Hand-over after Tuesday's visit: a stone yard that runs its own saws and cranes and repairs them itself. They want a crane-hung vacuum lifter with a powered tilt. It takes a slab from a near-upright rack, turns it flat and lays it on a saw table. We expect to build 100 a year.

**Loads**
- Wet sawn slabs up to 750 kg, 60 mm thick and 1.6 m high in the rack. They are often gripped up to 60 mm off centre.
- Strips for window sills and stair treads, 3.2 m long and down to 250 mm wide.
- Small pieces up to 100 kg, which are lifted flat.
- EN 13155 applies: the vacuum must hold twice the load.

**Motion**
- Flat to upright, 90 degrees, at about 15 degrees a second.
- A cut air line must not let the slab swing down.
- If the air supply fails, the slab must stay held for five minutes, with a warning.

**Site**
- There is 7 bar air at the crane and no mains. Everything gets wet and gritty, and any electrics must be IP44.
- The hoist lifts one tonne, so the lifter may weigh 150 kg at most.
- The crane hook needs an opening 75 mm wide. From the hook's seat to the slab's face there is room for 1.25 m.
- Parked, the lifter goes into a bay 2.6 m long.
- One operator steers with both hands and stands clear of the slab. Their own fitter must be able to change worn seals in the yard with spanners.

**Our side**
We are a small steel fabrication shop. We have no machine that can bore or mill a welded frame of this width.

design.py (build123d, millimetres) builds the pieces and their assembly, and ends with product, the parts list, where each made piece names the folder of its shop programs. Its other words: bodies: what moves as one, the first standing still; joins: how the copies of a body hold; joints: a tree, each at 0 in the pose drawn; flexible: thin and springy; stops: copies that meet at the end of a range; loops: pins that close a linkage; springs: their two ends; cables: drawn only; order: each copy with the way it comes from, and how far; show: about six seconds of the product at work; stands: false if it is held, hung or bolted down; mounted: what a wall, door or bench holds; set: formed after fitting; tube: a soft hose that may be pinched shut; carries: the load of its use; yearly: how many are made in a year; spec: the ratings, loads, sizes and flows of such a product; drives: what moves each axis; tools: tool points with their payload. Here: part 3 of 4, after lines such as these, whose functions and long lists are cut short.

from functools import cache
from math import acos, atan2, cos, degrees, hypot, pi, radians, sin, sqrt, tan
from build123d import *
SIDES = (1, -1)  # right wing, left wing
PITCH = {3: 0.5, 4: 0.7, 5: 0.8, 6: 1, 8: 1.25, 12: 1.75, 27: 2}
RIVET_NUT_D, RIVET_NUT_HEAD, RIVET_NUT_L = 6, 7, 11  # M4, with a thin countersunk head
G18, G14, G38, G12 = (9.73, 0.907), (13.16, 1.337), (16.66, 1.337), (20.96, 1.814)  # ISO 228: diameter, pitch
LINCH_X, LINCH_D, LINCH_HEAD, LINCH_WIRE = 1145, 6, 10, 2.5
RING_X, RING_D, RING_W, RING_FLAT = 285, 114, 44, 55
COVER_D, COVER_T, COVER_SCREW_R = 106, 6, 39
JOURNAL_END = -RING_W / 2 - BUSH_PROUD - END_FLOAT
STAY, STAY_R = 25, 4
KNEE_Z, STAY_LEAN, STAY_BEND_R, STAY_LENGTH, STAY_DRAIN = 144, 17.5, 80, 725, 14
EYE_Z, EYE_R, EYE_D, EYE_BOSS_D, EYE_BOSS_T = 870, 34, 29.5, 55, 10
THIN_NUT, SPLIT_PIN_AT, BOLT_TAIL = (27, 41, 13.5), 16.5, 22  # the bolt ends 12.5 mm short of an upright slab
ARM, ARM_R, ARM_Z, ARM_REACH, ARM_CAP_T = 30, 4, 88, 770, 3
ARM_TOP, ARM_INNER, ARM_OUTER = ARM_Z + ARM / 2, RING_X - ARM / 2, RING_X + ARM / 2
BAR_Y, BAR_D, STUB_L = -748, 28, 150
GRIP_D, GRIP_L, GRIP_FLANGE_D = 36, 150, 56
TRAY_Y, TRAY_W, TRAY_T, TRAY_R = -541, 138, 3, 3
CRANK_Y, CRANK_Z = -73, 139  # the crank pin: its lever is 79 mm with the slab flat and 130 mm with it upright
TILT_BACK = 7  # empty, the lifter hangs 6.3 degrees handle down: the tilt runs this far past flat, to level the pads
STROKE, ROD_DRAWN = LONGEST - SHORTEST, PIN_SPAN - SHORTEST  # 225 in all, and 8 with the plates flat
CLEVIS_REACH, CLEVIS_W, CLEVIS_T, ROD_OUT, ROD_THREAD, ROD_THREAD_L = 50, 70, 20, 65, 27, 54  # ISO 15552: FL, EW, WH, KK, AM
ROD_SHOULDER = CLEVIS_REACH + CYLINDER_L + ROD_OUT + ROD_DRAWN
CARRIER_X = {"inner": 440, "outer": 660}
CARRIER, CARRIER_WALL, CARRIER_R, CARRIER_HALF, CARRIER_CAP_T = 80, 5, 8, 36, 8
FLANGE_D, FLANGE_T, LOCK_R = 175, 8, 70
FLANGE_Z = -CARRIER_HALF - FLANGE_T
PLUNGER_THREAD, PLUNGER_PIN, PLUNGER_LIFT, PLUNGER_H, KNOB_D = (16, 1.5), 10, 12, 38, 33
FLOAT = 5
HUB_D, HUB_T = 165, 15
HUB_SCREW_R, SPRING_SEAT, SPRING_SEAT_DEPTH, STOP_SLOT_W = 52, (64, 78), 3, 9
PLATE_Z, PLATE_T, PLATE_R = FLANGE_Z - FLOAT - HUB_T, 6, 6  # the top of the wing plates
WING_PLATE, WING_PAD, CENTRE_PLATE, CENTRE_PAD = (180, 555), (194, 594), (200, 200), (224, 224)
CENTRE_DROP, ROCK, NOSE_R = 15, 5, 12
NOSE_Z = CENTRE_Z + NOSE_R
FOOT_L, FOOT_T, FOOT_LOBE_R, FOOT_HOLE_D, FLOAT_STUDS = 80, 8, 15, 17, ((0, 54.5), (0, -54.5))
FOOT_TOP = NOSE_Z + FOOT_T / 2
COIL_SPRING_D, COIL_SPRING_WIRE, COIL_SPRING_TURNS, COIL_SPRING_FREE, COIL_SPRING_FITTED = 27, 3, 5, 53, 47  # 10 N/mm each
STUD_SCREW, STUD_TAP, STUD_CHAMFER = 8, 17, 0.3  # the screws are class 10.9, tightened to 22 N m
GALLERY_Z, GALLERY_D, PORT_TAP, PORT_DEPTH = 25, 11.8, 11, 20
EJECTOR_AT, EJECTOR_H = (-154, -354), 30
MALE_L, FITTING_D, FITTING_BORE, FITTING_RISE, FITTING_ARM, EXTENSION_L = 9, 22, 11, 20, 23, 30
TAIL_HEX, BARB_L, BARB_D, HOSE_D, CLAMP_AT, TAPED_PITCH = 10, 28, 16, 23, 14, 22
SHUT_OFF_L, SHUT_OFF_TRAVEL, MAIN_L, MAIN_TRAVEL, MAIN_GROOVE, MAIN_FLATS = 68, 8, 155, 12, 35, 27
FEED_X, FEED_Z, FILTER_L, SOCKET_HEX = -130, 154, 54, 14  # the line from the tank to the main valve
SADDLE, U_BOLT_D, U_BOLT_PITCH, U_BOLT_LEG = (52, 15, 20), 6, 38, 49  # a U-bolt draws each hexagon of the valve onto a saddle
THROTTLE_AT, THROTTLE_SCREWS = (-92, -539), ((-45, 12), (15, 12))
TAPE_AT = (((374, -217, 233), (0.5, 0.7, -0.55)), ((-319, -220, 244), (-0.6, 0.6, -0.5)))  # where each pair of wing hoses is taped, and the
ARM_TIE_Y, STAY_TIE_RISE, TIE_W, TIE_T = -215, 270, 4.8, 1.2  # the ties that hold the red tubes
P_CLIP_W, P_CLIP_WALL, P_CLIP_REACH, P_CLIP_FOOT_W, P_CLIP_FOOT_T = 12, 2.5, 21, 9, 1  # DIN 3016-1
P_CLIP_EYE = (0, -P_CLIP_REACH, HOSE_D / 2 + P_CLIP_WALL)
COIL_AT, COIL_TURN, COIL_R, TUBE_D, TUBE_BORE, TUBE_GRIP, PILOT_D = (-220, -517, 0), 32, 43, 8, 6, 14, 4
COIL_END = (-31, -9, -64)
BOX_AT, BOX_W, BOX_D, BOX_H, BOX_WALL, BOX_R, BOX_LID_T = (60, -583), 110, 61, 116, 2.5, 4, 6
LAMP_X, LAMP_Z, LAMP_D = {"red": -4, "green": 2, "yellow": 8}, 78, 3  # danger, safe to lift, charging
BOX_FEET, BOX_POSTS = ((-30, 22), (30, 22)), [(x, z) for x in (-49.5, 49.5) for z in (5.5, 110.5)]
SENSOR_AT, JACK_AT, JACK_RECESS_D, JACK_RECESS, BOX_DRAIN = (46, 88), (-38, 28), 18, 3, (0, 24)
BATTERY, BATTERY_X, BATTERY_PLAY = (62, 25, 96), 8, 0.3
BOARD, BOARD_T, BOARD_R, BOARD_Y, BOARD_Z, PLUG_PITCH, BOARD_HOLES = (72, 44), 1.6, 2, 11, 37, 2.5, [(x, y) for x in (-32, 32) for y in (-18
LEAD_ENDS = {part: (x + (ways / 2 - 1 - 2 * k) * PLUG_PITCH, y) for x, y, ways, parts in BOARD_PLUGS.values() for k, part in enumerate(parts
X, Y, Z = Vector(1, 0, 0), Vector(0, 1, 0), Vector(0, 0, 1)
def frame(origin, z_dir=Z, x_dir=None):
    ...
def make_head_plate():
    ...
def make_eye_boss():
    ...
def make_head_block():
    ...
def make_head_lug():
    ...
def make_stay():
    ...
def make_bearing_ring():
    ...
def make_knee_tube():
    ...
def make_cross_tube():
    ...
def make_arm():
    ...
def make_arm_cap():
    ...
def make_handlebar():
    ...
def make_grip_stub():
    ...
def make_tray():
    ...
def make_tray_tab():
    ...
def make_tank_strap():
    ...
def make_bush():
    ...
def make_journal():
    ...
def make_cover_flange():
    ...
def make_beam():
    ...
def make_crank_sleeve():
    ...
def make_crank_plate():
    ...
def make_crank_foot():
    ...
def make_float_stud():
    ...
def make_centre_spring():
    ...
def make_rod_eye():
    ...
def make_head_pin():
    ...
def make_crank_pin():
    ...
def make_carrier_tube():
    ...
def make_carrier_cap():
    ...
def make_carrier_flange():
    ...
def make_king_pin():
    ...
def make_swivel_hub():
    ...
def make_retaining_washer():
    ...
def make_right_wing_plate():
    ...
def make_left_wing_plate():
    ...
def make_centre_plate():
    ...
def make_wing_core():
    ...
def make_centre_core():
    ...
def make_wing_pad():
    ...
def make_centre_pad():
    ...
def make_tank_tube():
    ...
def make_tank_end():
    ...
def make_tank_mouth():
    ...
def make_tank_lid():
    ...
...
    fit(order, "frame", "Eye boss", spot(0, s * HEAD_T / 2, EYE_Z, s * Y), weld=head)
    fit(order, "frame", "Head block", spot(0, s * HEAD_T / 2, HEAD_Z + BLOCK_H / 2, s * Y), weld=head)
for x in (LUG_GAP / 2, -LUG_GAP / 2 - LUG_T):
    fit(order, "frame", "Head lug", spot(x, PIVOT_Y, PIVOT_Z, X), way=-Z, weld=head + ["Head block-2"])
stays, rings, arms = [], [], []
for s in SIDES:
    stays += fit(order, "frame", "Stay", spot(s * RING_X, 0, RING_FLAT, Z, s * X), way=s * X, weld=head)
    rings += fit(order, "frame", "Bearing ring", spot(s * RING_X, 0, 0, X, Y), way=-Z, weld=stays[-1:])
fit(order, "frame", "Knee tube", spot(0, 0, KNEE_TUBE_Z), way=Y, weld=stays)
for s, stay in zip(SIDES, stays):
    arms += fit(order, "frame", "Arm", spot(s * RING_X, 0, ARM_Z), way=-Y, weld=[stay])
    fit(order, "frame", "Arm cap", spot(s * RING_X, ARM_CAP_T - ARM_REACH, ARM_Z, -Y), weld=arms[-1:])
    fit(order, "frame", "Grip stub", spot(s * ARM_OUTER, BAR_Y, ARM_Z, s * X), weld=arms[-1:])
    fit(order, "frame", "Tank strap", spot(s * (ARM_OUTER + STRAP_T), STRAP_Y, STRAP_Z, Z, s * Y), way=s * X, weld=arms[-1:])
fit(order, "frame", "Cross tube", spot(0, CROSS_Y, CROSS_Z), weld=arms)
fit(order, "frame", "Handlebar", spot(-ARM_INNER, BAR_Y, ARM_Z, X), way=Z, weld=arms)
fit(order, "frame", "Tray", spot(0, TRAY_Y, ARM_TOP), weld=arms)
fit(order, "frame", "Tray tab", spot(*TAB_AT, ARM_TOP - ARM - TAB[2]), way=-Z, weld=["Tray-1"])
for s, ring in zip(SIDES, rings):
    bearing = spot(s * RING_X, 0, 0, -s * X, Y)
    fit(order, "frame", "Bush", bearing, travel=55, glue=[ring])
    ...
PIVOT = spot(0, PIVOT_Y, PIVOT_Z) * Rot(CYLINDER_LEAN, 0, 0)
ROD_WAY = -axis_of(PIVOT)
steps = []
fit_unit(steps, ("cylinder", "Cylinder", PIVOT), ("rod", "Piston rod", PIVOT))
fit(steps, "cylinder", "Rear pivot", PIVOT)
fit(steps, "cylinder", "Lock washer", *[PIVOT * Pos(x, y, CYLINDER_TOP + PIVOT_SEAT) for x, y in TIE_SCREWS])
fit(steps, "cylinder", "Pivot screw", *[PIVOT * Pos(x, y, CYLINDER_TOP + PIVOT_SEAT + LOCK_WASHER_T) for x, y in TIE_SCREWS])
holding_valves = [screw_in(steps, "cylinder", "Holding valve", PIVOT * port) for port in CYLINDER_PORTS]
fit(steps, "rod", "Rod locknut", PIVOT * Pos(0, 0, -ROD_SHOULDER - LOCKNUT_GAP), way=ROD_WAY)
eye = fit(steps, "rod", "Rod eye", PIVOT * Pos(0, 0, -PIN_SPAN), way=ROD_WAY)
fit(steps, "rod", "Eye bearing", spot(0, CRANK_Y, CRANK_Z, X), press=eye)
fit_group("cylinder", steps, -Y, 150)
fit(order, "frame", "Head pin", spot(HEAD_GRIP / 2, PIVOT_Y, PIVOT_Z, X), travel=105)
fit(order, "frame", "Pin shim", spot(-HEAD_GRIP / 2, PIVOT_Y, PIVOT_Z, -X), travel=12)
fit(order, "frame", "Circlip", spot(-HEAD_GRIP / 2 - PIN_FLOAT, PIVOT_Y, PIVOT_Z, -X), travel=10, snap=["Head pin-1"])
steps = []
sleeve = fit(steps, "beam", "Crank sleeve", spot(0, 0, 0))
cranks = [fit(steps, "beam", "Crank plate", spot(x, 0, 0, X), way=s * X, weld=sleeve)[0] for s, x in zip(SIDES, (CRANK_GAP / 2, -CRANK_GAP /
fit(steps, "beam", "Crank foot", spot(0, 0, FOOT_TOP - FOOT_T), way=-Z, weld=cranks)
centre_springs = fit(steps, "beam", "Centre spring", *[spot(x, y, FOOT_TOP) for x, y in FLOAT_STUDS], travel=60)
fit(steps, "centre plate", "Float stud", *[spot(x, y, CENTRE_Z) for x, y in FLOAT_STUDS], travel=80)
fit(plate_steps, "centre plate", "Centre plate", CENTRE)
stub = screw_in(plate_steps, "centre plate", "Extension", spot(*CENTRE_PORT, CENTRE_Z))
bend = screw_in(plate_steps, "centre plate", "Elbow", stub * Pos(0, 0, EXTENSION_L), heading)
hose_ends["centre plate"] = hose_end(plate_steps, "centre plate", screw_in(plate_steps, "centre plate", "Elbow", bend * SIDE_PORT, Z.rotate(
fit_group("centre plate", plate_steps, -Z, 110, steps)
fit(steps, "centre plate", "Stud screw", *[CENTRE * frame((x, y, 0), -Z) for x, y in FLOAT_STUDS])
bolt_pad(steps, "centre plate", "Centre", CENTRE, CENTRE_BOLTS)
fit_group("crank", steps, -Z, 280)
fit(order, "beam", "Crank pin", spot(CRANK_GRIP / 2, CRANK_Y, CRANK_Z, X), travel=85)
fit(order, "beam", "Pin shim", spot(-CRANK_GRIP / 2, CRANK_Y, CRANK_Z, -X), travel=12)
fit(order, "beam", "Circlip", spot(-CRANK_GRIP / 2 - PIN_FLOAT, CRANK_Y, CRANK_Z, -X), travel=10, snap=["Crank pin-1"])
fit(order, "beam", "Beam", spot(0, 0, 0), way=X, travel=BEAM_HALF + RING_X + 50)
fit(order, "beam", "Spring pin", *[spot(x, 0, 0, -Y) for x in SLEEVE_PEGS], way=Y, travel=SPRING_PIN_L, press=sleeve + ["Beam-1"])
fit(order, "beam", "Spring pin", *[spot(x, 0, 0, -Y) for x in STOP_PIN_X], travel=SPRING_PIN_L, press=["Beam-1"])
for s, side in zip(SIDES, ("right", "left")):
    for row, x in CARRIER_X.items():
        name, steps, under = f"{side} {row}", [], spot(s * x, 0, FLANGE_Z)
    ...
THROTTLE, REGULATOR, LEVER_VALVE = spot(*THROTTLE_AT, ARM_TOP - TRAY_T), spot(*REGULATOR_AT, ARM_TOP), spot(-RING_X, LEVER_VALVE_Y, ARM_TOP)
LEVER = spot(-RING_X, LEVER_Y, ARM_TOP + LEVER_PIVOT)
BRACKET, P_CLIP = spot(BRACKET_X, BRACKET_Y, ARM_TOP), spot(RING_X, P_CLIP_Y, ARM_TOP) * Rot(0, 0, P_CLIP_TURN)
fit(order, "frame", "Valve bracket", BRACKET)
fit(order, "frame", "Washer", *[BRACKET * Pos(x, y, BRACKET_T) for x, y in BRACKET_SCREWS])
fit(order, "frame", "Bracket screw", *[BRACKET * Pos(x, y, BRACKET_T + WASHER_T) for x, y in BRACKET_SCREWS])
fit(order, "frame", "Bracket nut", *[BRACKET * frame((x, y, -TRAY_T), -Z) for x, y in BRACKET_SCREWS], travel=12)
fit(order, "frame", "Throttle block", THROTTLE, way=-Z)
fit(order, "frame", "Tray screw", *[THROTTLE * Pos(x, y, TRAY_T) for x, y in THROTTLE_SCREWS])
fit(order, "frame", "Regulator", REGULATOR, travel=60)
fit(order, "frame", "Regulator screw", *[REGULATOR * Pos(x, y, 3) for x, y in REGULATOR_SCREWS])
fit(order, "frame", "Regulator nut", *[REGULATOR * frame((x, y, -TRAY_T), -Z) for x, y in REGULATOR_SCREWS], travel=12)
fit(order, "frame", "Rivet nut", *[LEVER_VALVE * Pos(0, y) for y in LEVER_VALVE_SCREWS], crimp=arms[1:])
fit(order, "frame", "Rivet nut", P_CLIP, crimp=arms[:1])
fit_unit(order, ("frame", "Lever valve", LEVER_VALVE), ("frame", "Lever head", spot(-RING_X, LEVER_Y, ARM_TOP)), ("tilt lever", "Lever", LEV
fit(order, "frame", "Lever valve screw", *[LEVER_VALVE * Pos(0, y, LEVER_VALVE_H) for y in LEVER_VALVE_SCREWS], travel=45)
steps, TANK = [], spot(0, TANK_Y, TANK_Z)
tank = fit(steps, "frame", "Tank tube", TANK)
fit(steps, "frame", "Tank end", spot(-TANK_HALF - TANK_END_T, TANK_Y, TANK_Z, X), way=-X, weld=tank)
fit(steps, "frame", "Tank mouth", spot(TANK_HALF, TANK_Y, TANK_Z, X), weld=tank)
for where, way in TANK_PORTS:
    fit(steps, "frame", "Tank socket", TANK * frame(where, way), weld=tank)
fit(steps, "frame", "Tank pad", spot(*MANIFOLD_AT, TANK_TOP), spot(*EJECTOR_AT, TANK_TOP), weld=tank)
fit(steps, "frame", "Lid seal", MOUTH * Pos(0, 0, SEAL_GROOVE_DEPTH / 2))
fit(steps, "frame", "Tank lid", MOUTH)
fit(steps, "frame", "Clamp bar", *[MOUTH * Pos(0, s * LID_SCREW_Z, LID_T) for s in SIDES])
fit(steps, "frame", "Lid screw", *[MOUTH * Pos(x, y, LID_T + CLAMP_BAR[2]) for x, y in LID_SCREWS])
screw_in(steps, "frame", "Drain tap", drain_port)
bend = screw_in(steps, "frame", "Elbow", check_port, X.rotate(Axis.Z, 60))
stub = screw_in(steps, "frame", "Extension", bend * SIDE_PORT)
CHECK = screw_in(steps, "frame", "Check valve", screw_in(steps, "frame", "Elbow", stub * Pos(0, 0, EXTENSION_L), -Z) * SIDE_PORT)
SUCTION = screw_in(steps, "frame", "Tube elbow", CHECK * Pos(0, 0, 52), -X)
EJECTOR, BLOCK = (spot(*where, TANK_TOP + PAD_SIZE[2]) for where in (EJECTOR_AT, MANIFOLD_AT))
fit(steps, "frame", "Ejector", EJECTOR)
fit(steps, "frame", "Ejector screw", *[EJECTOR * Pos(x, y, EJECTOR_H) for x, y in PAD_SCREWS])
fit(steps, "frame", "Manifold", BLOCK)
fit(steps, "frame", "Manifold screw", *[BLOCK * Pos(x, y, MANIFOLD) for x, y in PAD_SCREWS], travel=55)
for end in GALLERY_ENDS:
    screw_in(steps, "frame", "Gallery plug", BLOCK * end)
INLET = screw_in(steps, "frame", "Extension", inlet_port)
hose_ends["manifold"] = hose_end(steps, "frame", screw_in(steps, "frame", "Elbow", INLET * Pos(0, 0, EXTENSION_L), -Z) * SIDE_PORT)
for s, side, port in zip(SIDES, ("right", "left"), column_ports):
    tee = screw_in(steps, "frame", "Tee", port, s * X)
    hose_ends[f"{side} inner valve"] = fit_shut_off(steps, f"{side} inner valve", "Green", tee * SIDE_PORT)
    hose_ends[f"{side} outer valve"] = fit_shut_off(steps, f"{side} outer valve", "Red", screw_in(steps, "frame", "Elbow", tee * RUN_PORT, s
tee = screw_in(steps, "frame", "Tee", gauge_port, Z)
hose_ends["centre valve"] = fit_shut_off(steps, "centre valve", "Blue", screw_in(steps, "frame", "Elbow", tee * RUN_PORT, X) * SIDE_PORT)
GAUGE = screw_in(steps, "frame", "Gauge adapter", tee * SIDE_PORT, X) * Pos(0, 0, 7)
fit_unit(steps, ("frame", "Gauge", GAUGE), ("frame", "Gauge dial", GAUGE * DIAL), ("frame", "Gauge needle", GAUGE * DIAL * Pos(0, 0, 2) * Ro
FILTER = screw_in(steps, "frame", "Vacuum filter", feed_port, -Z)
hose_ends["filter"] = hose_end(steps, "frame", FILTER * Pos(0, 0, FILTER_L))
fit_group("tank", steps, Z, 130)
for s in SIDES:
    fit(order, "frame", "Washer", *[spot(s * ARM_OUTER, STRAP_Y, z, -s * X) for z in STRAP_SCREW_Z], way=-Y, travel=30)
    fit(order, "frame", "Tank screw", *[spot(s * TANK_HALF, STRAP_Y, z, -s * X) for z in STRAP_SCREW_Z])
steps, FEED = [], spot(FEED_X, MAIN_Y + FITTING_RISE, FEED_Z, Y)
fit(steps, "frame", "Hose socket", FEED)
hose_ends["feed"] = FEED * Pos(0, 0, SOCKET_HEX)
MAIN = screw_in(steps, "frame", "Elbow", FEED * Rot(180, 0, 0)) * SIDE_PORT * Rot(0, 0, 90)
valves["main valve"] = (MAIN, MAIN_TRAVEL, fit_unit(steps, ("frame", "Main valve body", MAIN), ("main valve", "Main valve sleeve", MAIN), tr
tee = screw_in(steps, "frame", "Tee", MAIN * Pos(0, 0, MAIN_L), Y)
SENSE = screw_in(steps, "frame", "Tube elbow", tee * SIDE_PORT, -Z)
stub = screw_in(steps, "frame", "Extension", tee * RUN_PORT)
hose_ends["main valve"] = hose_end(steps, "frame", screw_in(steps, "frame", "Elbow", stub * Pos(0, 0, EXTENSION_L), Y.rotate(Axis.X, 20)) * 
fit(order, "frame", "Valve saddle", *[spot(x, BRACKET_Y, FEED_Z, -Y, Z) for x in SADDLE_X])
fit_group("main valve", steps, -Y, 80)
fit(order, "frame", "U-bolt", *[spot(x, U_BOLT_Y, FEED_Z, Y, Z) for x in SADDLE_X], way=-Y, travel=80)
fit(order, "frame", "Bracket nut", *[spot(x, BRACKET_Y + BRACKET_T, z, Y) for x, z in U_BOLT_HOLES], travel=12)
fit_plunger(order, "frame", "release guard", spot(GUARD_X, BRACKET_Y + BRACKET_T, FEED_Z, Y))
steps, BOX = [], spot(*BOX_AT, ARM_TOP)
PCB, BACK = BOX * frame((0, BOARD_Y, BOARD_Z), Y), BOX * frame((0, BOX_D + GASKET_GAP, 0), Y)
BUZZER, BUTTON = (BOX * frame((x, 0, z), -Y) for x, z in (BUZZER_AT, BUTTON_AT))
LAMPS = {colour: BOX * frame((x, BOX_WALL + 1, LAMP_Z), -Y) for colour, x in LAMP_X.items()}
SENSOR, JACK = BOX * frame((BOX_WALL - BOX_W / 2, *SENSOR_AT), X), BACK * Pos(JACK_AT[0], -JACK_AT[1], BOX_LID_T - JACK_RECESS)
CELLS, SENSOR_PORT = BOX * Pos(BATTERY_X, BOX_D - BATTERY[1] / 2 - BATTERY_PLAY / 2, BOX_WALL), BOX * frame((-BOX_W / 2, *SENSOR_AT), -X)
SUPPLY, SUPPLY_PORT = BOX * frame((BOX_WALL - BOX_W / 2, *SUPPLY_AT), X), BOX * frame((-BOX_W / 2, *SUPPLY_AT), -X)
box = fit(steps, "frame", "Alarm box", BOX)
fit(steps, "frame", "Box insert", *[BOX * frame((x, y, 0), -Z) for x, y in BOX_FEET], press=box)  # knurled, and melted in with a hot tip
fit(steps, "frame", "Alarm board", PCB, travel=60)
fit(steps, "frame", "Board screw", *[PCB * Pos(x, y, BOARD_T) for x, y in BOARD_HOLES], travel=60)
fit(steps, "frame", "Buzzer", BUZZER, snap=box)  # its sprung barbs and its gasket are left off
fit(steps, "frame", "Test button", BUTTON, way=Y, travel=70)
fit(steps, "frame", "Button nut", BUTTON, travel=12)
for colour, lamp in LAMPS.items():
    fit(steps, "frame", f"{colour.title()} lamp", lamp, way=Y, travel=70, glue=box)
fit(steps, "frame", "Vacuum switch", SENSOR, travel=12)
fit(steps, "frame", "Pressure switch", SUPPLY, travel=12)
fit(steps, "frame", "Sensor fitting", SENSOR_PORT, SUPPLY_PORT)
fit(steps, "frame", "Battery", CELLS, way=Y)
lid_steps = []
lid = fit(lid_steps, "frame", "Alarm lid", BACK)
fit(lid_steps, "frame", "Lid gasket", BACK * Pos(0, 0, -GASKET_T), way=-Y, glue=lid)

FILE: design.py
fit(lid_steps, "frame", "Charge socket", JACK)
fit(lid_steps, "frame", "Socket nut", JACK * frame((0, 0, JACK_RECESS - BOX_LID_T), -Z), travel=12)
fit(lid_steps, "frame", "Socket cap", JACK * Pos(0, 0, JACK_RECESS), travel=12, press=lid)
fit_group("alarm lid", lid_steps, Y, 30, steps)
fit(steps, "frame", "Box screw", *[BACK * Pos(x, -z, BOX_LID_T) for x, z in BOX_POSTS])
fit_group("alarm", steps, Z, 130)
fit(order, "frame", "Alarm screw", *[BOX * frame((x, y, -TRAY_T), -Z) for x, y in BOX_FEET])

# ---- grips, hose clamps and the shackle
for k, s in enumerate(SIDES, 1):
    fit(order, "frame", "Grip", spot(s * (ARM_OUTER + STUB_L + 6 - GRIP_L), BAR_Y, ARM_Z, s * X), travel=GRIP_L, press=[f"Grip stub-{k}"])
for name, end in hose_ends.items():
    fit(order, body_of(name), "Hose clamp", end * Pos(0, 0, CLAMP_AT) * Rot(0, 0, 0 if "valve" in name or "centre" in name else 180), travel=20)
fit(order, "frame", "P-clip", P_CLIP, travel=20)
fit(order, "frame", "Clip screw", P_CLIP * Pos(0, 0, P_CLIP_FOOT_T), travel=20)
TAPES = {s: spot(*where, Vector(way), Vector(way).cross(Z).cross(Vector(way))) for s, (where, way) in zip(SIDES, TAPE_AT)}
for tape in TAPES.values():
    order.append({"put": [register("frame", "Hose tape", tape)], "in_place": "wound"})
STAY_UP = Z.rotate(Axis.Y, STAY_LEAN)
ARM_TIE, STAY_TIE = spot(-RING_X, ARM_TIE_Y, ARM_Z, -Y), frame(at(-RING_X, 0, KNEE_Z) + STAY_UP * STAY_TIE_RISE, -STAY_UP, -Y)
for name, place, bar in (("Arm tie", ARM_TIE, arms[1]), ("Stay tie", STAY_TIE, stays[1])):
    tie = register("frame", name, place)
    order.append({"put": [tie], "in_place": "tied"})
    joins.append([tie, bar, "tie"])  # pulled tight through its ratchet
# the toothed collets of push-in plugs grip both ends of the coiled hose; the upper plug is drawn as part of the regulator's coupler
coil = fit(order, "frame", "Coiled hose", spot(0, 0, 0), way=-Z, travel=TUBE_GRIP + 2, clamp=["Regulator-1"])
fit(order, "frame", "Air plug", spot(*COIL_PLANE.from_local_coords(COIL_END)), travel=TUBE_GRIP + 2, clamp=coil)
fit(order, "shackle", "Shackle", spot(0, 0, EYE_Z), travel=70)
fit(order, "shackle", "Shackle bolt", spot(0, -SHACKLE_W / 2, EYE_Z, -Y), travel=135)
fit(order, "shackle", "Shackle nut", spot(0, SHACKLE_W / 2, EYE_Z, Y))
fit(order, "shackle", "Split pin", spot(0, SHACKLE_W / 2 + SPLIT_PIN_AT, EYE_Z + 13.5))

if __name__ == "__main__":
    assembly = Compound(children=[
        *[place * make_head_plate() for place in places["Head plate"]],  # Head plate
        *[place * make_eye_boss() for place in places["Eye boss"]],  # Eye boss
        *[place * make_head_block() for place in places["Head block"]],  # Head block
        *[place * make_head_lug() for place in places["Head lug"]],  # Head lug
        *[place * make_stay() for place in places["Stay"]],  # Stay
        *[place * make_bearing_ring() for place in places["Bearing ring"]],  # Bearing ring
        *[place * make_knee_tube() for place in places["Knee tube"]],  # Knee tube
        *[place * make_arm() for place in places["Arm"]],  # Arm
        *[place * make_arm_cap() for place in places["Arm cap"]],  # Arm cap
        *[place * make_grip_stub() for place in places["Grip stub"]],  # Grip stub
        *[place * make_tank_strap() for place in places["Tank strap"]],  # Tank strap
        *[place * make_cross_tube() for place in places["Cross tube"]],  # Cross tube
        *[place * make_handlebar() for place in places["Handlebar"]],  # Handlebar
        *[place * make_tray() for place in places["Tray"]],  # Tray
        *[place * make_tray_tab() for place in places["Tray tab"]],  # Tray tab
        *[place * make_bush() for place in places["Bush"]],  # Bush
        *[place * make_journal() for place in places["Journal"]],  # Journal
        *[place * make_cover_flange() for place in places["Cover flange"]],  # Cover flange
        *[place * make_rod_eye() for place in places["Rod eye"]],  # Rod eye
        *[place * make_head_pin() for place in places["Head pin"]],  # Head pin
        *[place * make_crank_pin() for place in places["Crank pin"]],  # Crank pin
        *[place * make_crank_sleeve() for place in places["Crank sleeve"]],  # Crank sleeve
        *[place * make_crank_plate() for place in places["Crank plate"]],  # Crank plate
        *[place * make_crank_foot() for place in places["Crank foot"]],  # Crank foot
        *[place * make_float_stud() for place in places["Float stud"]],  # Float stud
        *[place * make_centre_spring() for place in places["Centre spring"]],  # Centre spring
        *[place * make_centre_plate() for place in places["Centre plate"]],  # Centre plate
        *[place * make_centre_core() for place in places["Centre core"]],  # Centre core
        *[place * make_centre_pad() for place in places["Centre pad"]],  # Centre pad
        *[place * make_beam() for place in places["Beam"]],  # Beam
        *[place * make_carrier_flange() for place in places["Carrier flange"]],  # Carrier flange
        *[place * make_king_pin() for place in places["King pin"]],  # King pin
        *[place * make_carrier_tube() for place in places["Carrier tube"]],  # Carrier tube
        *[place * make_carrier_cap() for place in places["Carrier cap"]],  # Carrier cap
        *[place * make_swivel_hub() for place in places["Swivel hub"]],  # Swivel hub
        *[place * make_retaining_washer() for place in places["Retaining washer"]],  # Retaining washer
        *[place * make_right_wing_plate() for place in places["Right wing plate"]],  # Right wing plate
        *[place * make_left_wing_plate() for place in places["Left wing plate"]],  # Left wing plate
        *[place * make_wing_core() for place in places["Wing core"]],  # Wing core
        *[place * make_wing_pad() for place in places["Wing pad"]],  # Wing pad
        *[place * make_valve_bracket() for place in places["Valve bracket"]],  # Valve bracket
        *[place * make_valve_saddle() for place in places["Valve saddle"]],  # Valve saddle
        *[place * make_tank_tube() for place in places["Tank tube"]],  # Tank tube
        *[place * make_tank_end() for place in places["Tank end"]],  # Tank end

        *[place * make_tank_mouth() for place in places["Tank mouth"]],  # Tank mouth
        *[place * make_tank_socket() for place in places["Tank socket"]],  # Tank socket
        *[place * make_tank_pad() for place in places["Tank pad"]],  # Tank pad
        *[place * make_tank_lid() for place in places["Tank lid"]],  # Tank lid
        *[place * make_clamp_bar() for place in places["Clamp bar"]],  # Clamp bar
        *[place * make_manifold() for place in places["Manifold"]],  # Manifold
        *[place * make_alarm_box() for place in places["Alarm box"]],  # Alarm box
        *[place * make_alarm_lid() for place in places["Alarm lid"]],  # Alarm lid
        *[place * make_lid_gasket() for place in places["Lid gasket"]],  # Lid gasket
        *[place * make_alarm_board() for place in places["Alarm board"]],  # Alarm board
        *[place * make_shackle() for place in places["Shackle"]],  # Shackle
        *[place * make_shackle_bolt() for place in places["Shackle bolt"]],  # Shackle bolt
        *[place * make_nut(*THIN_NUT) for place in places["Shackle nut"]],  # Shackle nut
        *[place * make_split_pin() for place in places["Split pin"]],  # Split pin
        *[place * make_cylinder() for place in places["Cylinder"]],  # Cylinder
        *[place * make_piston_rod() for place in places["Piston rod"]],  # Piston rod
        *[place * make_rear_pivot() for place in places["Rear pivot"]],  # Rear pivot
        *[place * make_holding_valve() for place in places["Holding valve"]],  # Holding valve
        *[place * make_eye_bearing() for place in places["Eye bearing"]],  # Eye bearing
        *[place * make_circlip() for place in places["Circlip"]],  # Circlip
        *[place * make_pin_shim() for place in places["Pin shim"]],  # Pin shim
        *[place * make_spring_pin() for place in places["Spring pin"]],  # Spring pin
        *[place * make_lid_seal() for place in places["Lid seal"]],  # Lid seal
        *[place * make_rivet_nut() for place in places["Rivet nut"]],  # Rivet nut
        *[place * make_cable_tie(ARM, 2) for place in places["Arm tie"]],  # Arm tie
        *[place * make_cable_tie(STAY, 1) for place in places["Stay tie"]],  # Stay tie
        *[place * make_grease_nipple() for place in places["Grease nipple"]],  # Grease nipple
        *[place * make_linch_pin() for place in places["Linch pin"]],  # Linch pin
        *[place * make_beam_plug() for place in places["Beam plug"]],  # Beam plug
        *[place * make_plunger_body() for place in places["Plunger body"]],  # Plunger body
        *[place * make_plunger_knob() for place in places["Plunger knob"]],  # Plunger knob
        *[place * make_float_spring() for place in places["Float spring"]],  # Float spring
        *[place * make_grip() for place in places["Grip"]],  # Grip
        *[place * make_extension() for place in places["Extension"]],  # Extension
        *[place * make_elbow() for place in places["Elbow"]],  # Elbow
        *[place * make_tee() for place in places["Tee"]],  # Tee
        *[place * make_hose_tail() for place in places["Hose tail"]],  # Hose tail
        *[place * make_hose_socket() for place in places["Hose socket"]],  # Hose socket
        *[place * make_u_bolt() for place in places["U-bolt"]],  # U-bolt
        *[place * make_tube_elbow() for place in places["Tube elbow"]],  # Tube elbow
        *[place * make_drain_tap() for place in places["Drain tap"]],  # Drain tap
        *[place * make_check_valve() for place in places["Check valve"]],  # Check valve
        *[place * make_vacuum_filter() for place in places["Vacuum filter"]],  # Vacuum filter
        *[place * make_gallery_plug() for place in places["Gallery plug"]],  # Gallery plug
        *[place * make_gauge_adapter() for place in places["Gauge adapter"]],  # Gauge adapter
        *[place * make_hose_clamp() for place in places["Hose clamp"]],  # Hose clamp
        *[place * make_p_clip() for place in places["P-clip"]],  # P-clip
        *[place * make_hose_tape() for place in places["Hose tape"]],  # Hose tape
        *[place * make_coiled_hose() for place in places["Coiled hose"]],  # Coiled hose
        *[place * make_air_plug() for place in places["Air plug"]],  # Air plug
        *[place * make_shut_off_body() for place in places["Red valve body"]],  # Red valve body
        *[place * make_shut_off_sleeve() for place in places["Red valve sleeve"]],  # Red valve sleeve
        *[place * make_shut_off_body() for place in places["Green valve body"]],  # Green valve body
        *[place * make_shut_off_sleeve() for place in places["Green valve sleeve"]],  # Green valve sleeve
        *[place * make_shut_off_body() for place in places["Blue valve body"]],  # Blue valve body
        *[place * make_shut_off_sleeve() for place in places["Blue valve sleeve"]],  # Blue valve sleeve
        *[place * make_main_valve_body() for place in places["Main valve body"]],  # Main valve body
        *[place * make_main_valve_sleeve() for place in places["Main valve sleeve"]],  # Main valve sleeve
        *[place * make_gauge() for place in places["Gauge"]],  # Gauge
        *[place * make_gauge_dial() for place in places["Gauge dial"]],  # Gauge dial
        *[place * make_gauge_needle() for place in places["Gauge needle"]],  # Gauge needle
        *[place * make_ejector() for place in places["Ejector"]],  # Ejector
        *[place * make_regulator() for place in places["Regulator"]],  # Regulator
        *[place * make_throttle_block() for place in places["Throttle block"]],  # Throttle block
        *[place * make_lever_valve() for place in places["Lever valve"]],  # Lever valve
        *[place * make_lever_head() for place in places["Lever head"]],  # Lever head
        *[place * make_lever() for place in places["Lever"]],  # Lever
        *[place * make_battery() for place in places["Battery"]],  # Battery
        *[place * make_buzzer() for place in places["Buzzer"]],  # Buzzer
        *[place * make_vacuum_switch() for place in places["Vacuum switch"]],  # Vacuum switch
        *[place * make_vacuum_switch(1) for place in places["Pressure switch"]],  # Pressure switch
        *[place * make_sensor_fitting() for place in places["Sensor fitting"]],  # Sensor fitting
        *[place * make_test_button() for place in places["Test button"]],  # Test button
        *[place * make_nut(7, 10, 1.8) for place in places["Button nut"]],  # Button nut
        *[place * make_charge_socket() for place in places["Charge socket"]],  # Charge socket
        *[place * make_socket_cap() for place in places["Socket cap"]],  # Socket cap
        *[place * make_lamp() for place in places["Red lamp"]],  # Red lamp
        *[place * make_lamp() for place in places["Green lamp"]],  # Green lamp
        *[place * make_lamp() for place in places["Yellow lamp"]],  # Yellow lamp
        *[place * make_sunk_screw(6, 20) for place in places["Cover screw"]],  # Cover screw
        *[place * make_sunk_screw(6, 20) for place in places["Hub screw"]],  # Hub screw
        *[place * make_sunk_screw(STUD_SCREW, 20) for place in places["Stud screw"]],  # Stud screw
        *[place * make_pad_stud() for place in places["Pad stud"]],  # Pad stud
        *[place * make_nut(6, 10, 5.2, 1.8) for place in places["Pad nut"]],  # Pad nut
        *[place * make_cap_screw(12, 30) for place in places["Pivot screw"]],  # Pivot screw
        *[place * make_lock_washer() for place in places["Lock washer"]],  # Lock washer
        *[place * make_nut(*THIN_NUT) for place in places["Rod locknut"]],  # Rod locknut
        *[place * make_button_screw(8, 20) for place in places["Swivel stop screw"]],  # Swivel stop screw
        *[place * make_button_screw(5, 10) for place in places["Tray screw"]],  # Tray screw
        *[place * make_button_screw(6, 20) for place in places["Bracket screw"]],  # Bracket screw
        *[place * make_nut(6, 10, 5.2, 1.8) for place in places["Bracket nut"]],  # Bracket nut
        *[place * make_washer() for place in places["Washer"]],  # Washer
        *[place * make_button_screw(5, 14) for place in places["Regulator screw"]],  # Regulator screw
        *[place * make_nut(5, 8, 4.7, 1.5) for place in places["Regulator nut"]],  # Regulator nut
        *[place * make_cap_screw(4, 40) for place in places["Lever valve screw"]],  # Lever valve screw
        *[place * make_button_screw(6, 20) for place in places["Lid screw"]],  # Lid screw
        *[place * make_cap_screw(5, 35) for place in places["Ejector screw"]],  # Ejector screw
        *[place * make_cap_screw(5, 50) for place in places["Manifold screw"]],  # Manifold screw
        *[place * make_cap_screw(6, 20) for place in places["Tank screw"]],  # Tank screw
        *[place * make_nut(8, 13, 4) for place in places["Socket nut"]],  # Socket nut
        *[place * make_box_insert() for place in places["Box insert"]],  # Box insert
        *[place * make_tapping_screw(9.5) for place in places["Board screw"]],  # Board screw
        *[place * make_tapping_screw(13) for place in places["Box screw"]],  # Box screw
        *[place * make_button_screw(4, 10) for place in places["Alarm screw"]],  # Alarm screw
        *[place * make_button_screw(4, 10) for place in places["Clip screw"]],  # Clip screw
    ])


# ================================================================ hoses, tubes and wires
def cable(d, finish, *points):
    """Points are (body, point) or (body, point, direction); a missing direction follows from the neighbours."""
    through = []
    for k, (body, p, *way) in enumerate(points):
        if not way:
            before, after = p - points[k - 1][1], points[k + 1][1] - p
            way = [before.normalized() * after.length + after.normalized() * before.length]
        through.append([body, p, way[0].normalized()])
    return {"d": d, "finish": finish, "through": through}


def leaves(body, place, z=0):
    return body, point_on(place, z=z), axis_of(place)


def enters(body, place, z=0):
    return body, point_on(place, z=z), -axis_of(place)


def via(body, *points):
    return [(body, at(*p)) for p in points]


def hose(colour, start, end, *points):
    first, last = hose_ends[start], hose_ends[end]
    return cable(HOSE_D, colour, leaves(body_of(start), first), leaves(body_of(start), first, BARB_L), *points, enters(body_of(end), last, BARB_L), enters(body_of(end), last))


def taped(s, layer):
    return [("frame", point_on(TAPES[s], x=layer * TAPED_PITCH / 2, z=z), axis_of(TAPES[s])) for z in (-17, 0, 17)]


def clipped(place):
    return [enters("frame", place * frame(P_CLIP_EYE, X), s * P_CLIP_W / 2) for s in SIDES]


def tied(place, centre):
    return "frame", point_on(place, *centre), -axis_of(place)


def pilot_tube(source, sink, behind):
    """From the tap of one holding valve to the pilot of the other, behind the cylinder's ports."""
    ends = source * HOLDING_TAP, sink * HOLDING_PILOT
    a, b = (point_on(end, z=behind) for end in ends)
    return cable(PILOT_D, TUBE_RED, leaves("cylinder", ends[0]), *[("cylinder", a + (b - a) * t, b - a) for t in (0.08, 0.92)], enters("cylinder", ends[1]))


def wires(part, place, z, spread, *points):
    """Both leads of an alarm part, from its terminals to its two ways of a plug on the board."""
    x, y = LEAD_ENDS[part]
    return [cable(1.2, colour, ("frame", point_on(place, s * spread, 0, z), axis_of(place) * (1 if z > 0 else -1)), *[("frame", point_on(BOX, a + s * PLUG_PITCH / 2, b, c)) for a, b, c in points],
                  ("frame", point_on(PCB, x + s * PLUG_PITCH / 2, y, BOARD_T), -Y)) for s, colour in zip(SIDES, ("red plastic", "black plastic"))]


RED, GREEN, BLUE, TUBE_BLUE, TUBE_RED = "#a3161a plastic", "#35b04a plastic", "#12699f plastic", "#2a62b8 plastic", "#b83a34 plastic"
lever_ports = [LEVER_VALVE * frame((29, y, 14), X) for y in LEVER_PORTS]
throttle_ports = [THROTTLE * port * Pos(0, 0, 12) for port in THROTTLE_PORTS]
cap_valve, rod_valve = holding_valves

# Air, 7 bar, 400 L/min: coiled hose > filter regulator > (a) 5/3 lever valve > throttle block > red tubes > a holding valve in each port of the
#   cylinder, (b) blue loop > ejector, and (c) the alarm's pressure switch. Each holding valve is a check valve that the other's line opens through a 4 mm tube. Let go, the lever
#   vents both lines, so both shut and hold the tilt, also if the air fails or a tube is cut. The block meters the air that goes in and lets it
#   back freely; each holding valve meters what comes out, ahead of its tap, so the exhausting line never keeps the other valve open.
# Vacuum, -80 kPa: ejector < check valve < tank, 5.5 L < filter < main slide valve, locked by its guard pin < the common line, with the alarm's
#   switch, the manifold and the gauge < a sleeve valve for each plate: red for the outer, green for the inner and blue for the centre one.
# 12 V, from the alarm's own battery through a 0.5 A fuse; charged through the socket, which the yellow lamp shows. The vacuum switch arms the board
#   at -10 kPa, so it draws nothing between lifts. From -72 kPa its second contact, in series
#   with the pressure switch in the air feed, lights the green lamp, whose current alone keeps the NE555 flasher
#   quiet (17 mA); a leak, failed air, a broken lead or a battery under 11 V sets off buzzer and red lamp (45 mA), and so does the test button between lifts.
#   Each part has two leads to a keyed plug on the board: 2 ways for the battery, 3 for the socket, 6 for the two switches, and 10 for buzzer, lamps and button.
cables = [
    hose(RED, "right outer valve", "right outer plate", *taped(1, 1), *via("frame", (402, -131, 184)),
         *via("right outer carrier", (474, -48, 96), (527, 30, 50), (604, 108, 14), (691, 123, 58), (774, 66, 121), (761, -31, 175), (695, -97, 196)), *via("right outer plate", (616, -138, 150))),
    hose(GREEN, "right inner valve", "right inner plate", *taped(1, -1), *via("frame", (434, -154, 171)),
         *via("right inner carrier", (510, -62, 102), (570, 55, 55), (548, 170, 27), (450, 226, 11), (354, 155, 40), (336, 72, 82), (339, -29, 135))),
    hose(RED, "left outer valve", "left outer plate", *taped(-1, 1), *via("left outer carrier", (-495, -55, 154), (-600, 77, 68), (-715, 148, 28), (-836, 121, 55), (-886, 22, 127), (-842, -82, 189), (-732, -165, 198)),
         *via("left outer plate", (-636, -213, 145))),
    hose(GREEN, "left inner valve", "left inner plate", *taped(-1, -1), *via("left inner carrier", (-479, -50, 119), (-539, 77, 57), (-528, 182, 35), (-435, 209, 28), (-363, 138, 38), (-361, 38, 75), (-376, -99, 134))),
    hose(BLUE, "filter", "feed"),
    hose(BLUE, "main valve", "manifold", *via("frame", (173, -476, 159), (197, -443, 128), (231, -377, 112), (183, -282, 105), (109, -286, 80), (84, -346, 61), (149, -414, 24), (216, -355, -26),
                                              (198, -250, -37), (116, -214, -23), (30, -224, 12), (-24, -226, 78))),
    hose(BLUE, "centre valve", "centre plate", *via("frame", (230, -401, 234), (299, -446, 217), (366, -453, 168), (402, -411, 124), (395, -345, 104), (350, -274, 109)), *clipped(P_CLIP),
         *via("frame", (230, -166, 131), (200, -154, 166), (168, -164, 201), (128, -188, 213), (88, -206, 195), (61, -204, 155)),  # this loop behind the tank is the slack for the tilt
         *via("centre plate", (53, -179, 115), (50, -142, 83))),
    cable(TUBE_D, TUBE_BLUE, leaves("frame", REGULATOR * Pos(29, 0, REGULATOR_PORT_Z), 22), *via("frame", (-158, -529, 198), (-114, -484, 252), (-153, -462, 336), (-153, -409, 359), (-129, -355, 310)), enters("frame", EJECTOR * Pos(22, -4, EJECTOR_H), 14)),
    cable(TUBE_D, TUBE_BLUE, leaves("frame", EJECTOR * frame((5, 36, 15), Y)), *via("frame", (-127, -258, 223), (-75, -247, 178), (-20, -247, 158), (110, -238, 145)), enters("frame", SUCTION * frame((22, 0, 14), X))),
    cable(TUBE_D, TUBE_BLUE, leaves("frame", SENSE * frame((22, 0, 14), X)), *via("frame", (60, -601, 115), (42, -597, 109), (5, -592, 115), (-27, -588, 152), (-55, -587, 202), (-86, -582, 238), (-133, -535, 263), (-97, -483, 251)), enters("frame", SENSOR_PORT, 18)),
    cable(TUBE_D, TUBE_BLUE, leaves("frame", REGULATOR * frame((29, 22, REGULATOR_PORT_Z), Y)), *via("frame", (-148, -481, 118), (-95, -484, 118)), enters("frame", SUPPLY_PORT, 18)),
    cable(TUBE_D, TUBE_RED, leaves("frame", REGULATOR * frame((29, -22, REGULATOR_PORT_Z), -Y)), *via("frame", (-180, -618, 134), (-211, -657, 129)), enters("frame", lever_ports[1])),
    cable(TUBE_D, TUBE_RED, leaves("frame", lever_ports[0]), *via("frame", (-198, -682, 106), (-143, -660, 68)), enters("frame", throttle_ports[1])),
    cable(TUBE_D, TUBE_RED, leaves("frame", lever_ports[2]), *via("frame", (-215, -644, 99), (-165, -629, 63)), enters("frame", throttle_ports[0])),
    cable(TUBE_D, TUBE_RED, leaves("frame", throttle_ports[2]), *via("frame", (-173, -441, 63), (-240, -388, 64), (-262, -317, 66)), tied(ARM_TIE, tied_tubes(ARM, 2)[0]),
          *via("frame", (-255, -85, 66), (-238, -29, 99), (-234, -21, 200)), tied(STAY_TIE, tied_tubes(STAY, 1)[0]), *via("cylinder", (-120, -40, 552)), enters("cylinder", cap_valve * HOLDING_INLET)),
    cable(TUBE_D, TUBE_RED, leaves("frame", throttle_ports[3]), *via("frame", (-165, -435, 62), (-233, -380, 63), (-255, -314, 79)), tied(ARM_TIE, tied_tubes(ARM, 2)[1]),
          *via("frame", (-255, -92, 84), (-237, -42, 116), (-204, -38, 193)), *via("cylinder", (-110, -58, 244)), enters("cylinder", rod_valve * HOLDING_INLET)),
    pilot_tube(cap_valve, rod_valve, 16),
    pilot_tube(rod_valve, cap_valve, 22),
    *wires("battery", CELLS * frame((LEAD_ENDS["battery"][0] - BATTERY_X, -BATTERY[1] / 2 + 1, 22), -Y), 1, 1.25),
    *wires("charger", JACK, -13, 1.25, (-34, 30, 25)),
    *wires("arm", SENSOR * Pos(0, -CONTACT_Y), 17, 3, (-30, 37, 71), (-24, 25, 58)),
    *wires("sensor", SENSOR * Pos(0, CONTACT_Y), 17, 3, (-28, 32, 83), (-19, 25, 64)),
    *wires("supply", SUPPLY, 17, 3, (-30, 33, 54)),
    *wires("buzzer", BUZZER, -17, 3, (-20, 24, 82), (-7, 24, 62)),
    *[lead for colour, x in LAMP_X.items() for lead in wires(colour, LAMPS[colour], -4, 1.25, (x + 1, 20, 73), (LEAD_ENDS[colour][0], 22, 59))],
    *wires("test", BUTTON, -19, 2, (27, 28, 71), (17, 24, 59)),
]

# ================================================================ joints
joints = [  # the frame swings until the load hangs plumb; it also rocks fore and aft on the crane's hook
    {"name": "swing", "type": "hinge", "on": "shackle", "moves": "frame", "at": at(0, 0, EYE_Z), "axis": Y, "range": [-20, 20], "holds_by": "load"},
    {"name": "tilt", "type": "hinge", "on": "frame", "moves": "beam", "at": at(0, 0, 0), "axis": X, "range": [-TILT_BACK, 90]},
    {"name": "cylinder pivot", "type": "hinge", "on": "frame", "moves": "cylinder", "at": PIVOT.position, "axis": X},
    {"name": "stroke", "type": "slide", "on": "cylinder", "moves": "rod", "at": point_on(PIVOT, z=CYLINDER_FOOT), "axis": ROD_WAY, "range": [-ROD_DRAWN, STROKE - ROD_DRAWN]},
    {"name": "centre plate", "type": "turn-slide", "on": "beam", "moves": "centre plate", "at": at(0, 0, NOSE_Z), "axis": -Z, "about": X, "range": {"slide": [0, CENTRE_DROP], "turn": [-ROCK, ROCK]},
     "holds_by": "load"},
    {"name": "tilt lever", "type": "hinge", "on": "frame", "moves": "tilt lever", "at": LEVER.position, "axis": X, "range": [-15, 15], "holds_by": "hand"},  # the valve's own spring centres it
]
stops = [{"joint": "stroke", "at": end, "between": ["Piston rod-1", "Cylinder-1"]} for end in (-ROD_DRAWN, STROKE - ROD_DRAWN)]
stops += [{"joint": "centre plate.slide", "at": 0, "between": ["Centre plate-1", cranks[0]]}, {"joint": "centre plate.slide", "at": CENTRE_DROP, "between": ["Float stud-1", "Crank foot-1"]}]
stops += [{"joint": "centre plate.turn", "at": s * ROCK, "between": ["Centre plate-1", cranks[0]]} for s in SIDES]
springs = [{"copy": copy, "from": ["beam", at(x, y, FOOT_TOP)], "to": ["centre plate", at(x, y, FOOT_TOP + COIL_SPRING_FITTED)]} for copy, (x, y) in zip(centre_springs, FLOAT_STUDS)]
for name, (body, place, _) in locks.items():  # each plunger's own spring pushes its pin home
    joints.append({"name": name, "type": "slide", "on": body, "moves": name, "at": place.position, "axis": axis_of(place), "range": [0, PLUNGER_LIFT], "holds_by": "hand"})
for name, (place, travel, (stem, sleeve)) in valves.items():  # the grip of the valve's own O-rings keeps each sleeve where it is put
    joints.append({"name": name, "type": "slide", "on": "frame", "moves": name, "at": point_on(place, z=30), "axis": axis_of(place), "range": [0, travel], "holds_by": [sleeve, stem],
                   **({"after": {"release guard": PLUNGER_LIFT}} if name == "main valve" else {})})
OUTER_END = LINCH_X - LINCH_HEAD / 2 - CARRIER / 2
INNER_END = RING_X - JOURNAL_END + COVER_T + FLANGE_D / 2
for name, wing in wings.items():  # a plate also rocks 2.5 degrees on its king pin
    side, row = name.split()
    s, x, spread = wing["s"], wing["x"], {f"{side} outer slide lock": PLUNGER_LIFT, f"{side} outer slide": OUTER_END - CARRIER_X["outer"]}
    ends = (INNER_END, OUTER_END - WING_PAD[0]) if row == "inner" else (CARRIER_X["inner"] + WING_PAD[0], OUTER_END)
    joints.append({"name": f"{name} slide", "type": "slide", "on": "beam", "moves": f"{name} carrier", "at": at(s * x, 0, 0), "axis": s * X, "range": [end - x for end in ends],
                   "after": {f"{name} slide lock": PLUNGER_LIFT, **(spread if row == "inner" else {})}, "holds_by": [locks[f"{name} slide lock"][2][1], "Beam-1"]})
    joints.append({"name": f"{name} plate", "type": "turn-slide", "on": f"{name} carrier", "moves": f"{name} plate", "at": at(s * x, 0, PLATE_Z + HUB_T), "axis": Z,
                   "range": {"slide": [0, FLOAT], "turn": sorted((0, s * 90))}, "after": {f"{name} swivel lock": PLUNGER_LIFT, **spread}, "holds_by": [locks[f"{name} swivel lock"][2][1], wing["hub"]]})
    stops += [{"joint": f"{name} plate.turn", "at": end, "between": [wing["stop"], wing["hub"]]} for end in (0, s * 90)]
    stops += [{"joint": f"{name} plate.slide", "at": end, "between": [wing["hub"], wing[part]]} for end, part in ((0, "retainer"), (FLOAT, "flange"))]
    springs.append({"copy": wing["spring"], "from": [f"{name} plate", at(s * x, 0, FLANGE_Z - FLOAT - SPRING_SEAT_DEPTH)], "to": [f"{name} carrier", at(s * x, 0, FLANGE_Z)]})


def both_wings(moves):
    return {f"{side} {joint}": value * (s if joint.endswith("turn") else 1) for s, side in zip(SIDES, ("right", "left")) for joint, value in moves.items()}

# ================================================================ the product
def made(folder, material, finish="zinc steel"):
    return {"folder": folder, "material": material, "finish": finish}


def thread(size, z0, z1, male=True, place=Location()):
    return {"male": male, "d": size[0], "pitch": size[1], "from": point_on(place, z=z0), "to": point_on(place, z=z1)}


def unit(name, finish, material, grams, *threads):
    return {"bought": name, "finish": finish, "material": material, "grams": grams, **({"threads": threads} if threads else {})}


def in_valve(name, z):
    return point_on(valves[name][0], z=z)


def suction(source, sink, valve=None):
    return {"of": "air", "bar": -0.8, "in": source, "out": sink, "bore": 5,
            **({"open": {valve: 0}, "shut": {valve: valves[valve][1]}} if valve else {})}


def screw(name):
    return {"bought": name, "finish": "zinc steel"}


def fitting(name, grams, *mouths, finish="nickel"):
    return unit(name, finish, "brass", grams, thread(G38, 0, -MALE_L), *[thread(G38, 0, -MALE_L - 1, False, mouth) for mouth in mouths])


S235, S355, ALUMINIUM, SHEET_ALUMINIUM = "mild steel S235", "structural steel S355", "aluminium 6061-T6", "aluminium 5052-H32"
NICKEL, PAD_GREY, BOX_GREY = "nickel", "#756a67 rubber", "#d8d6da plastic"
SHACKLE, PLUNGER = "long bow shackle, 25 mm bar, with bolt, thin nut and split pin", "spring index plunger M16x1.5, 10 mm pin, 12 mm stroke"
CYLINDER = "double-acting air cylinder ISO 15552, 125 x 225, cushioned, 10 bar"
CABLE_TIE = "cable tie 4.8 x 200"
SHUT_OFF, MAIN_VALVE, PUSH_BUTTON = "2/2 hand slide valve G3/8 for vacuum", "3/2 hand slide valve G3/8 for vacuum", "sealed push button switch M7, IP67, normally open, 12 V 1 A"
VACUUM_GAUGE, TILT_VALVE = "vacuum gauge 63 mm G1/4, 0 to -100 kPa", "5/3 lever valve G1/4, exhaust centre, spring return, with push-in fittings and silencers"
CYLINDER_THREADS = [thread((12, PITCH[12]), 0, -TIE_TAP, False, Pos(x, y, CYLINDER_TOP)) for x, y in TIE_SCREWS] + [thread(G12, 0, -14, False, port) for port in CYLINDER_PORTS]
M27 = (ROD_THREAD, PITCH[ROD_THREAD])
# At -70 kPa, just below the alarm's -72, the backs of the wing pads (0.285 m2) hold 2.7 times this load flat. Upright it hangs by friction, 0.5 on wet stone, and the
# channelled faces of all five (0.47 m2) hold 2.2 times; EN 13155 asks for 2. The centre plate alone takes 100 kg.
PAYLOAD_KG, CENTRE_KG = 750, 100

product = {
    "name": "Crane-hung vacuum slab lifter with pneumatic tilt",
    "yearly": 100,
    "pieces": {
        "Head plate": made("head_plate", S355),
        "Eye boss": made("eye_boss", S355),
        "Head block": made("head_block", S355),
        "Head lug": made("head_lug", S355),
        "Stay": made("stay", S355),
        "Bearing ring": made("bearing_ring", S355),
        "Knee tube": made("knee_tube", S235),
        "Arm": made("arm", S235),
        "Arm cap": made("arm_cap", S235),
        "Grip stub": made("grip_stub", S235),
        "Tank strap": made("tank_strap", S235),
        "Cross tube": made("cross_tube", S235),
        "Handlebar": made("handlebar", S235),
        "Tray": made("tray", S235),
        "Tray tab": made("tray_tab", S235),
        "Bush": made("bush", "phosphor bronze", "bronze"),
        "Journal": made("journal", S355),
        "Cover flange": made("cover_flange", S355),
        "Rod eye": made("rod_eye", S355),
        "Head pin": made("head_pin", "steel C45"),
        "Crank pin": made("crank_pin", "steel C45"),
        "Crank sleeve": made("crank_sleeve", S355),
        "Crank plate": made("crank_plate", S355),
        "Crank foot": made("crank_foot", S355),
        "Float stud": made("float_stud", S355),
        "Centre spring": made("centre_spring", "stainless steel 304", "stainless steel"),
        "Centre plate": made("centre_plate", S355),
        "Centre core": made("centre_core", SHEET_ALUMINIUM, "aluminium"),
        "Centre pad": made("centre_pad", "rubber NBR", PAD_GREY),
        "Beam": made("beam", "structural steel S460"),
        "Carrier flange": made("carrier_flange", S355),
        "King pin": made("king_pin", S355),
        "Carrier tube": made("carrier_tube", S355),
        "Carrier cap": made("carrier_cap", S355),
        "Swivel hub": made("swivel_hub", ALUMINIUM, "aluminium"),
        "Retaining washer": made("retaining_washer", S355),
        "Right wing plate": made("right_wing_plate", S355),
        "Left wing plate": made("left_wing_plate", S355),
        "Wing core": made("wing_core", SHEET_ALUMINIUM, "aluminium"),
        "Wing pad": made("wing_pad", "rubber NBR", PAD_GREY),
        "Valve bracket": made("valve_bracket", S235),
        "Valve saddle": made("valve_saddle", ALUMINIUM, "aluminium"),
        "Tank tube": made("tank_tube", S235),
        "Tank end": made("tank_end", S235),
        "Tank mouth": made("tank_mouth", S235),
        "Tank socket": made("tank_socket", S235),
        "Tank pad": made("tank_pad", S235),
        "Tank lid": made("tank_lid", ALUMINIUM, "aluminium"),
        "Clamp bar": made("clamp_bar", S235),
        "Manifold": made("manifold", ALUMINIUM, "aluminium"),
        "Alarm box": made("alarm_box", "PA12", BOX_GREY),
        "Alarm lid": made("alarm_lid", "PA12", BOX_GREY),
        "Lid gasket": made("lid_gasket", "foam", "black rubber"),
        "Alarm board": made("alarm_board", "FR4", "green plastic"),
        "Shackle": unit(SHACKLE, "zinc steel", "steel", 2100),
        "Shackle bolt": unit(SHACKLE, "zinc steel", "steel", 650, thread((27, 3), -SHACKLE_W, -SHACKLE_W - BOLT_TAIL)),
        "Shackle nut": unit(SHACKLE, "zinc steel", "steel", 95, thread((27, 3), 0, THIN_NUT[2], False)),
        "Split pin": {**unit("split pin ISO 1234 5 x 40", "zinc steel", "steel", 6), "set": True},
        "Cylinder": unit(CYLINDER, "aluminium", "aluminium", 7000, *CYLINDER_THREADS),
        "Piston rod": unit(CYLINDER, "chrome", "steel", 3400, thread(M27, -ROD_SHOULDER, -ROD_SHOULDER - ROD_THREAD_L)),
        "Rear pivot": unit("rear pivot ISO 15552 MP4 for 125 mm bore", "aluminium", "aluminium", 1400),
        "Holding valve": unit("pilot-operated check valve G1/2 with built-in exhaust throttle, for 8 mm tube, with 4 mm pilot port and tap", NICKEL, "brass", 150, thread(G12, 0, -11)),
        "Eye bearing": unit("maintenance-free spherical plain bearing GE 25, 25 x 42 x 20, sealed", "chrome", "steel", 115),
        "Circlip": unit("circlip DIN 471 25 x 1.2", "blackened steel", "spring steel", 2),
        "Pin shim": unit("pack of shim rings DIN 988 25 x 35", "zinc steel", "steel", 11),
        "Spring pin": unit("spring pin ISO 8752 10 x 80", "zinc steel", "spring steel", 31),
        "Lid seal": {"bought": "ORING 70x3", "material": "rubber NBR"},
        "Rivet nut": {**unit("blind rivet nut M4 with thin head", "zinc steel", "steel", 1.3, thread((4, 0.7), -5, -RIVET_NUT_L, False)), "set": True},
        "Arm tie": {**unit(CABLE_TIE, "black plastic", "PA6", 1), "flexible": True},
        "Stay tie": {**unit(CABLE_TIE, "black plastic", "PA6", 1), "flexible": True},
        "Grease nipple": unit("grease nipple DIN 71412 M6", "zinc steel", "steel", 3, thread((6, 1), 0, -5.5)),
        "Linch pin": {**unit("tube linch pin 6 x 70 with spring clip", "zinc steel", "spring steel", 30), "flexible": True},
        "Beam plug": unit("ribbed tube plug 60 x 60", "dark grey plastic", "LDPE", 18),
        "Plunger body": unit(PLUNGER, "zinc steel", "steel", 55, thread(PLUNGER_THREAD, 0, -FLANGE_T)),
        "Plunger knob": unit(PLUNGER, "black plastic", "steel", 35),
        "Float spring": unit("crest-to-crest wave spring 76 x 66, 14 free, 12 N/mm", "stainless steel", "stainless steel", 14),
        "Grip": unit("flanged hand grip for 25 mm tube", "black rubber", "rubber", 100),
        "Extension": fitting("extension G3/8 x 30", 50, Pos(0, 0, EXTENSION_L)),
        "Elbow": fitting("street elbow G3/8", 60, SIDE_PORT),
        "Tee": fitting("street tee G3/8", 80, SIDE_PORT, RUN_PORT),
        "Hose tail": fitting("hose tail G3/8 x 16", 50),
        "Hose socket": unit("female hose tail G3/8 x 16", NICKEL, "brass", 50, thread(G38, 0, PORT_TAP, False)),
        "U-bolt": unit("U-bolt M6, 32 inside, 70 long", "zinc steel", "steel", 33, *[thread((U_BOLT_D, PITCH[6]), U_BOLT_LEG - 20, U_BOLT_LEG, place=Pos(s * U_BOLT_PITCH / 2, 0)) for s in SIDES]),
        "Tube elbow": fitting("push-in elbow G3/8 for 8 mm tube", 35),
        "Drain tap": fitting("drain tap G3/8", 50),
        "Check valve": fitting("vacuum check valve G3/8", 130, Pos(0, 0, 52), finish="brass"),
        "Vacuum filter": fitting("vacuum filter G3/8 with bowl", 160, Pos(0, 0, FILTER_L), finish="dark grey plastic"),
        "Gallery plug": unit("screw plug G1/4", NICKEL, "brass", 12, thread(G14, 0, -8)),
        "Gauge adapter": unit("reducing nipple G3/8 to G1/4", NICKEL, "brass", 18, thread(G38, 0, -MALE_L), thread(G14, 7, -4, False)),
        "Hose clamp": unit("worm-drive hose clamp 16-25", "stainless steel", "stainless steel", 12),
        "P-clip": unit("rubber-lined P-clip DIN 3016-1, 23 x 9, for M4", "stainless steel", "stainless steel", 6),
        "Hose tape": {**unit("PVC tape, wound round two hoses", "light grey plastic", "PVC", 5), "flexible": True},
        "Coiled hose": {**unit("coiled air hose 8 x 6, 5 m, 10 bar", TUBE_BLUE, "TPU", 140), "tube": TUBE_D},
        "Air plug": unit("air coupling plug NW 7.2 for 8 mm tube", NICKEL, "brass", 20),
        "Red valve body": fitting("red " + SHUT_OFF, 110, Pos(0, 0, SHUT_OFF_L)),
        "Red valve sleeve": unit("red " + SHUT_OFF, "#a01418 paint", "aluminium", 35),
        "Green valve body": fitting("green " + SHUT_OFF, 110, Pos(0, 0, SHUT_OFF_L)),
        "Green valve sleeve": unit("green " + SHUT_OFF, "#1d5a2c paint", "aluminium", 35),
        "Blue valve body": fitting("blue " + SHUT_OFF, 110, Pos(0, 0, SHUT_OFF_L)),
        "Blue valve sleeve": unit("blue " + SHUT_OFF, "#16308c paint", "aluminium", 35),
        "Main valve body": fitting(MAIN_VALVE, 420, Pos(0, 0, MAIN_L)),
        "Main valve sleeve": unit(MAIN_VALVE, "#1450a8 paint", "aluminium", 350),
        "Gauge": unit(VACUUM_GAUGE, "black plastic", "steel", 100, thread(G14, 0, -9)),
        "Gauge dial": unit(VACUUM_GAUGE, "white paint", "aluminium", 20),
        "Gauge needle": unit(VACUUM_GAUGE, "black plastic", "aluminium", 1),
        "Ejector": unit("multi-stage ejector with silencer, 4 to 8 bar, -90 kPa, 200 L/min", "aluminium", "aluminium", 380),
        "Regulator": unit("filter regulator G1/4, 0 to 10 bar, with foot, gauge, quick coupler and push-in cross", "black plastic", "aluminium", 330),
        "Throttle block": unit("double one-way supply throttle G1/4, free return flow, with push-in fittings", "black paint", "aluminium", 340, *[thread((5, 0.8), 0, -12, False, Pos(x, y)) for x, y in THROTTLE_SCREWS]),
        "Lever valve": unit(TILT_VALVE, "aluminium", "aluminium", 190),
        "Lever head": unit(TILT_VALVE, "black paint", "aluminium", 60),
        "Lever": unit(TILT_VALVE, "black plastic", "steel", 25),
        "Battery": unit("sealed lead battery 12 V 0.8 Ah with lead and plug", "dark grey plastic", "ABS", 350),
        "Buzzer": unit("sealed snap-in panel buzzer with gasket, IP65, 12 V 20 mA", "black plastic", "ABS", 8),
        "Vacuum switch": unit("double vacuum switch G1/8, 12 V 1 A, one contact closes at -10 kPa, the other opens at -72 kPa as the vacuum falls", "brass", "brass", 25, thread(G18, 0, -9)),
        "Pressure switch": unit("pressure switch G1/8, 10 bar, 12 V 1 A, opens below 4 bar", "brass", "brass", 25, thread(G18, 0, -9)),
        "Sensor fitting": unit("push-in socket G1/8 for 8 mm tube", NICKEL, "brass", 12, thread(G18, 0, 8, False)),
        "Test button": unit(PUSH_BUTTON, "black plastic", "ABS", 3, thread((7, 0.75), -BOX_WALL, 3)),
        "Button nut": unit(PUSH_BUTTON, NICKEL, "brass", 0.7, thread((7, 0.75), 0, 1.8, False)),
        "Charge socket": {"bought": "JACK 5.5x2.1"},
        "Socket cap": unit("rubber blanking cap 18", "black rubber", "rubber", 2),
        "Red lamp": {"bought": "LED 3", "finish": "red plastic"},
        "Green lamp": {"bought": "LED 3", "finish": "green plastic"},
        "Yellow lamp": {"bought": "LED 3", "finish": "yellow plastic"},
        "Cover screw": screw("ISO10642 M6x20"),
        "Hub screw": screw("ISO10642 M6x20"),
        "Stud screw": screw("ISO10642 M8x20"),
        "Pad stud": screw("STUD M6x20"),
        "Pad nut": screw("ISO7040 M6"),
        "Pivot screw": screw("ISO4762 M12x30"),
        "Lock washer": unit("wedge-locking washer pair DIN 25201-4 M12, 13 x 19.5 x 2.5", "zinc steel", "steel", 3),
        "Rod locknut": unit("thin nut ISO 8675 M27 x 2", "zinc steel", "steel", 95, thread(M27, 0, THIN_NUT[2], False)),
        "Swivel stop screw": screw("ISO7380 M8x20"),
        "Tray screw": screw("ISO7380 M5x10"),
        "Bracket screw": screw("ISO7380 M6x20"),
        "Bracket nut": screw("ISO7040 M6"),
        "Washer": screw("ISO7089 M6"),
        "Regulator screw": screw("ISO7380 M5x14"),
        "Regulator nut": screw("ISO7040 M5"),
        "Lever valve screw": screw("ISO4762 M4x40"),
        "Lid screw": screw("ISO7380 M6x20"),
        "Ejector screw": screw("ISO4762 M5x35"),
        "Manifold screw": screw("ISO4762 M5x50"),
        "Tank screw": screw("ISO4762 M6x20"),
        "Socket nut": screw("ISO4035 M8x1"),
        "Box insert": {"bought": "INSERT M4x6"},
        "Board screw": screw("TAPPING 2.9x9.5"),
        "Box screw": screw("TAPPING 2.9x13"),
        "Alarm screw": screw("ISO7380 M4x10"),
        "Clip screw": screw("ISO7380 M4x10"),
    },
    "bodies": bodies,
    "joins": joins,
    "joints": joints,
    "stops": stops,
    "loops": [{"between": ["rod", "beam"], "at": at(0, CRANK_Y, CRANK_Z), "axis": X}],
    "springs": springs,
    # 7 and 8 bar on the 130 mm lever of an upright slab, less the friction of seals, pins and bushes. There a full load of 46, 60 or 80 mm stone asks 780, 830
    # or 910 N m, and 60 more to start. Flat, the 79 mm lever gives 555 N m or more at 7 bar, which turns a full load that is picked 75 mm off centre.
    "drives": [{"joint": "tilt", "by": ["Cylinder-1", "Piston rod-1"], "rated": 975, "peak": 1115, "speed": 15, "brake": True}],  # the brake is air that the holding valves lock in
